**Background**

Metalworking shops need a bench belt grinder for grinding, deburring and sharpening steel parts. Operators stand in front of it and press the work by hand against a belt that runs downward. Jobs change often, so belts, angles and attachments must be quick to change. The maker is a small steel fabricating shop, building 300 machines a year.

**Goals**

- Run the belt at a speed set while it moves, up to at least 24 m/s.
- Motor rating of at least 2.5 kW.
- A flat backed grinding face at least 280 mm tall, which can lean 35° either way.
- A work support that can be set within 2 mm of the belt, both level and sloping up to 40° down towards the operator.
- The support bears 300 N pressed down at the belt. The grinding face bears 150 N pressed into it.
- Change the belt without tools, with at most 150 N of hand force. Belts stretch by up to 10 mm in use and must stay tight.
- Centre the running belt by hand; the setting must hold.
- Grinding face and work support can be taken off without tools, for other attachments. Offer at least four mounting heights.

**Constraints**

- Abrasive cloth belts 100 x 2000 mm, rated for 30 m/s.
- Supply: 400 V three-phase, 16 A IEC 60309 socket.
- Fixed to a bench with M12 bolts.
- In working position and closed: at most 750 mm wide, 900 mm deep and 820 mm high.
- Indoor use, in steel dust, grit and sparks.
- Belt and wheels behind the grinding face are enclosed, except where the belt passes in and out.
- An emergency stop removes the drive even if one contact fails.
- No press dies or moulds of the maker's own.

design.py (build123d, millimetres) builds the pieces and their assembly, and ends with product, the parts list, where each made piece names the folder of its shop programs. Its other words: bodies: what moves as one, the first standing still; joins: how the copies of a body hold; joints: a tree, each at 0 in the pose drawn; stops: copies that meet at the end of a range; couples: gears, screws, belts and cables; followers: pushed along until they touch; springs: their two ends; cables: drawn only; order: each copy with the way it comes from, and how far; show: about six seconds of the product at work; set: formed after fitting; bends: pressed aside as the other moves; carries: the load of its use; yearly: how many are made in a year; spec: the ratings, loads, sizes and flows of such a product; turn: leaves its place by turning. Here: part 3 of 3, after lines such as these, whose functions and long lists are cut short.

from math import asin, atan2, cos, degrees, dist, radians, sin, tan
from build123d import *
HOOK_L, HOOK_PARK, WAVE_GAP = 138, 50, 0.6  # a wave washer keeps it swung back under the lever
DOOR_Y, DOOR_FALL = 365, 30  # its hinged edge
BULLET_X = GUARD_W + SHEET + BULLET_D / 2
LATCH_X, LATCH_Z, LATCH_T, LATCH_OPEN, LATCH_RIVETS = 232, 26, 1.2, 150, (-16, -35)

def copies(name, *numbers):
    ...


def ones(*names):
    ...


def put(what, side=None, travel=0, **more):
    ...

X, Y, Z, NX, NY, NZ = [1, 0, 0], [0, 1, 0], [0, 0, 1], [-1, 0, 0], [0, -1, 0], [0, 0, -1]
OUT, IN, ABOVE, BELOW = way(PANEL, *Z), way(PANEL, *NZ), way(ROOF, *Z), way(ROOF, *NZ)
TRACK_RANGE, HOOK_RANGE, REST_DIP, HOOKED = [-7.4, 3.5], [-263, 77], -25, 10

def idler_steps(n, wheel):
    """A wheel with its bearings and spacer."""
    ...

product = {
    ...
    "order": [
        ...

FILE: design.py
        {"group": "lever", "steps": [
            put(["Lever-1"]), put(["Lever boss-1"], X, 20),
            {"group": "seat", "steps": [put(["Spring plate-1"]), put(["Spring peg-2"], NZ, 15)]}, put(["@seat"], X, 10),
            put(copies("Cheek", 1, 2), X, 40), put(["Bush-1"], X, 20), put(["Bush-2"], NX, 20),
            put(["Tracking block-1"], X, 40), put(["Hinge bolt-1"], NY, 105), put(["Lock nut-1"], Y, 30),
            *[put([copy], X, 10) for copy in ("Small washer-1", "Hook-1", "Wave washer-1", "Small washer-2")],
            put(["Hook screw-1"], X, 35), put(["Hook nut-1"], NX, 15)]},
        {"group": "catch", "steps": [put(["Catch screw-1"]), put(["Catch nut-1"], X, 20)]}, put(["@catch"], NX, 15),
        put(["Pivot washer-1"], NX, 10), put(["@lever"], NX, 210), put(["Pivot screw-1"], NX, 85),
        put(["Spring-1"], NX, 45),  # stood on its peg at free length: without its axle the lever swings right up, and is then hooked down
        put(["Tracking axle-1"], X, 280), put(["Tracking axle screw-1"], NX, 70), put(["Knob-5", "Knob stud-5"], NX, 20),
        idler_steps(3, "Tracking wheel-1"), put(["@idler 3"], X, 240), put(["Shim-3"], X, 30), put(["Axle nut-3"], X, 30),
        {"group": "platen", "steps": [
            put(["Side plate-1"]), put(copies("Platen tab", 1, 2), X, 10),
            {"group": "face", "steps": [put(["Platen-1"]), put(copies("Platen stud", 1, 2, 3, 4), Y, 10),
                                        put(copies("Setting nut", 1, 2, 3, 4), Y, 30), put(copies("Small washer", 3, 4, 5, 6), Y, 30)]},
            put(["@face"], NY, 30), put(copies("Small washer", 7, 8, 9, 10), Y, 20), put(copies("Platen nut", 1, 2, 3, 4), Y, 20),
            put(copies("Axle", 1, 2), X, 10), put(copies("Axle screw", 1, 2), NX, 35),
            idler_steps(1, "Roller-1"), put(["@idler 1"], X, 125), idler_steps(2, "Roller-2"), put(["@idler 2"], X, 125),
            put(copies("Shim", 1, 2), X, 30), put(copies("Axle nut", 1, 2), X, 30),
            put(["Platen arm-1"], NX, 10), put(copies("Washer", 1, 2), X, 10), put(copies("Tilt screw", 1, 2), X, 45)]},
        put(["@platen"], NY, 260), *[put([f"Knob-{n}", f"Knob stud-{n}"], NX, 20) for n in (1, 2)],
        put(["Belt-1"], in_place="threaded"),  # endless: slipped on from the right with the lever hooked down
        {"group": "rest", "steps": [
            {"group": "stud", "steps": [put(["Stud plate-1"]), put(["Stud-1"], NX, 90)]}, put(["@stud"]), put(["Rest arm-1"], X, 85),
            {"group": "table", "steps": [put(["Rest-1"]), put(["Rest bracket-1"], NZ, 10)]}, put(["@table"], X, 45),
            put(["Rest washer-1"], X, 30), put(["Rest nut-1"], X, 30)]},
        put(["@rest"], NY, 260), *[put([f"Knob-{n}", f"Knob stud-{n}"], NX, 20) for n in (3, 4)],
        put(["Visor-1"], NY, 80), put(copies("Guard screw", 6, 7), NX, 20), put(copies("Guard washer", 6, 7), X, 10), put(copies("Visor screw", 1, 2), X, 30),
        *[put(pair, path=[[-20, 0, 0], [0, 0, -70], [60, 0, 0]]) for pair in (copies("Guard washer", 8, 9), copies("Guard nut", 1, 2))],
        {"group": "door", "steps": [put(["Door-1"]), put(copies("Hinge socket", 1, 2), X, 10), put(["Keeper-1"], X, 10), put(copies("Rivet", 3, 4), X, 10)]},
        put(["@door"], turn={"at": [BULLET_X, DOOR_Y, 0], "axis": Z, "angle": 90}, path=[[0, 0, 25], [60, 0, 0]]),
        put(ones("Conduit sleeve", "Conduit gland"), NX, 12), put(["Conduit-1"], NX, 50),
        {"group": "panel", "steps": [
            put(["Box lid-1"]), put(ones("Emergency stop body", "Emergency stop head"), OUT, 50), put(ones("Lamp body", "Lamp lens"), OUT, 50),
            put(ones("Twin button body", "Twin button window", "Stop button", "Start button"), OUT, 50), put(copies("Panel nut", 1, 2, 3), IN, 50),
            put(["Dial plate-1"], OUT, 10), put(copies("Dial screw", 1, 2, 3, 4), OUT, 12), put(copies("Dial nut", 1, 2, 3, 4), IN, 20),
            put(ones("Potentiometer body", "Potentiometer shaft"), IN, 40), put(["Potentiometer nut-1"], OUT, 25), put(["Speed knob-1"], OUT, 15)]},
        put(["@panel"], OUT, 40), put(copies("Lid screw", 1, 2, 3, 4), OUT, 30), put(["Mains plug-1"], Y, 10),
    ],
    "show": [{"move": move, "seconds": seconds} for move, seconds in [
        ({"lever": HOOKED + 1}, 0.5), ({"hook": 2.5 - HOOK_PARK}, 0.3), ({"lever": HOOKED, "hook": -1 - HOOK_PARK}, 0.3),
        ({"lever": HOOKED + 1, "hook": 2.5 - HOOK_PARK}, 0.3), ({"hook": 0}, 0.3), ({"lever": 0}, 0.4),
        ({"latch": -60, "bail": 79.5}, 0.2), ({"latch": -110, "bail": 121.5}, 0.1), ({"latch": -LATCH_OPEN, "bail": LATCH_OPEN + 1.5}, 0.1),
        ({"start": 3}, 0.2)]] + [
        {"light": True, "seconds": 0.1}, {"move": {"start": 0, "speed": 100, "motor": 360}, "seconds": 0.6},
        {"move": {"motor": 2880, "tracking knob": 120}, "seconds": 2.4, "steady": True}, {"move": {"emergency stop": 5, "motor": 3060}, "seconds": 0.5},
    ],
    "carries": [{"on": ["Rest-1"], "newtons": 300}],
    "spec": {"volts": 400, "watts": 3000, "grams": 120000, "size": [700, None, 750], "mates": [["Main plate-1", "PCD 130"]],
             "loads": [{"joint": "lever", "newtons": 150}, {"joint": "motor", "newton_metres": 10}, {"on": "Platen-1", "newtons": 150, "way": Y}]},
}
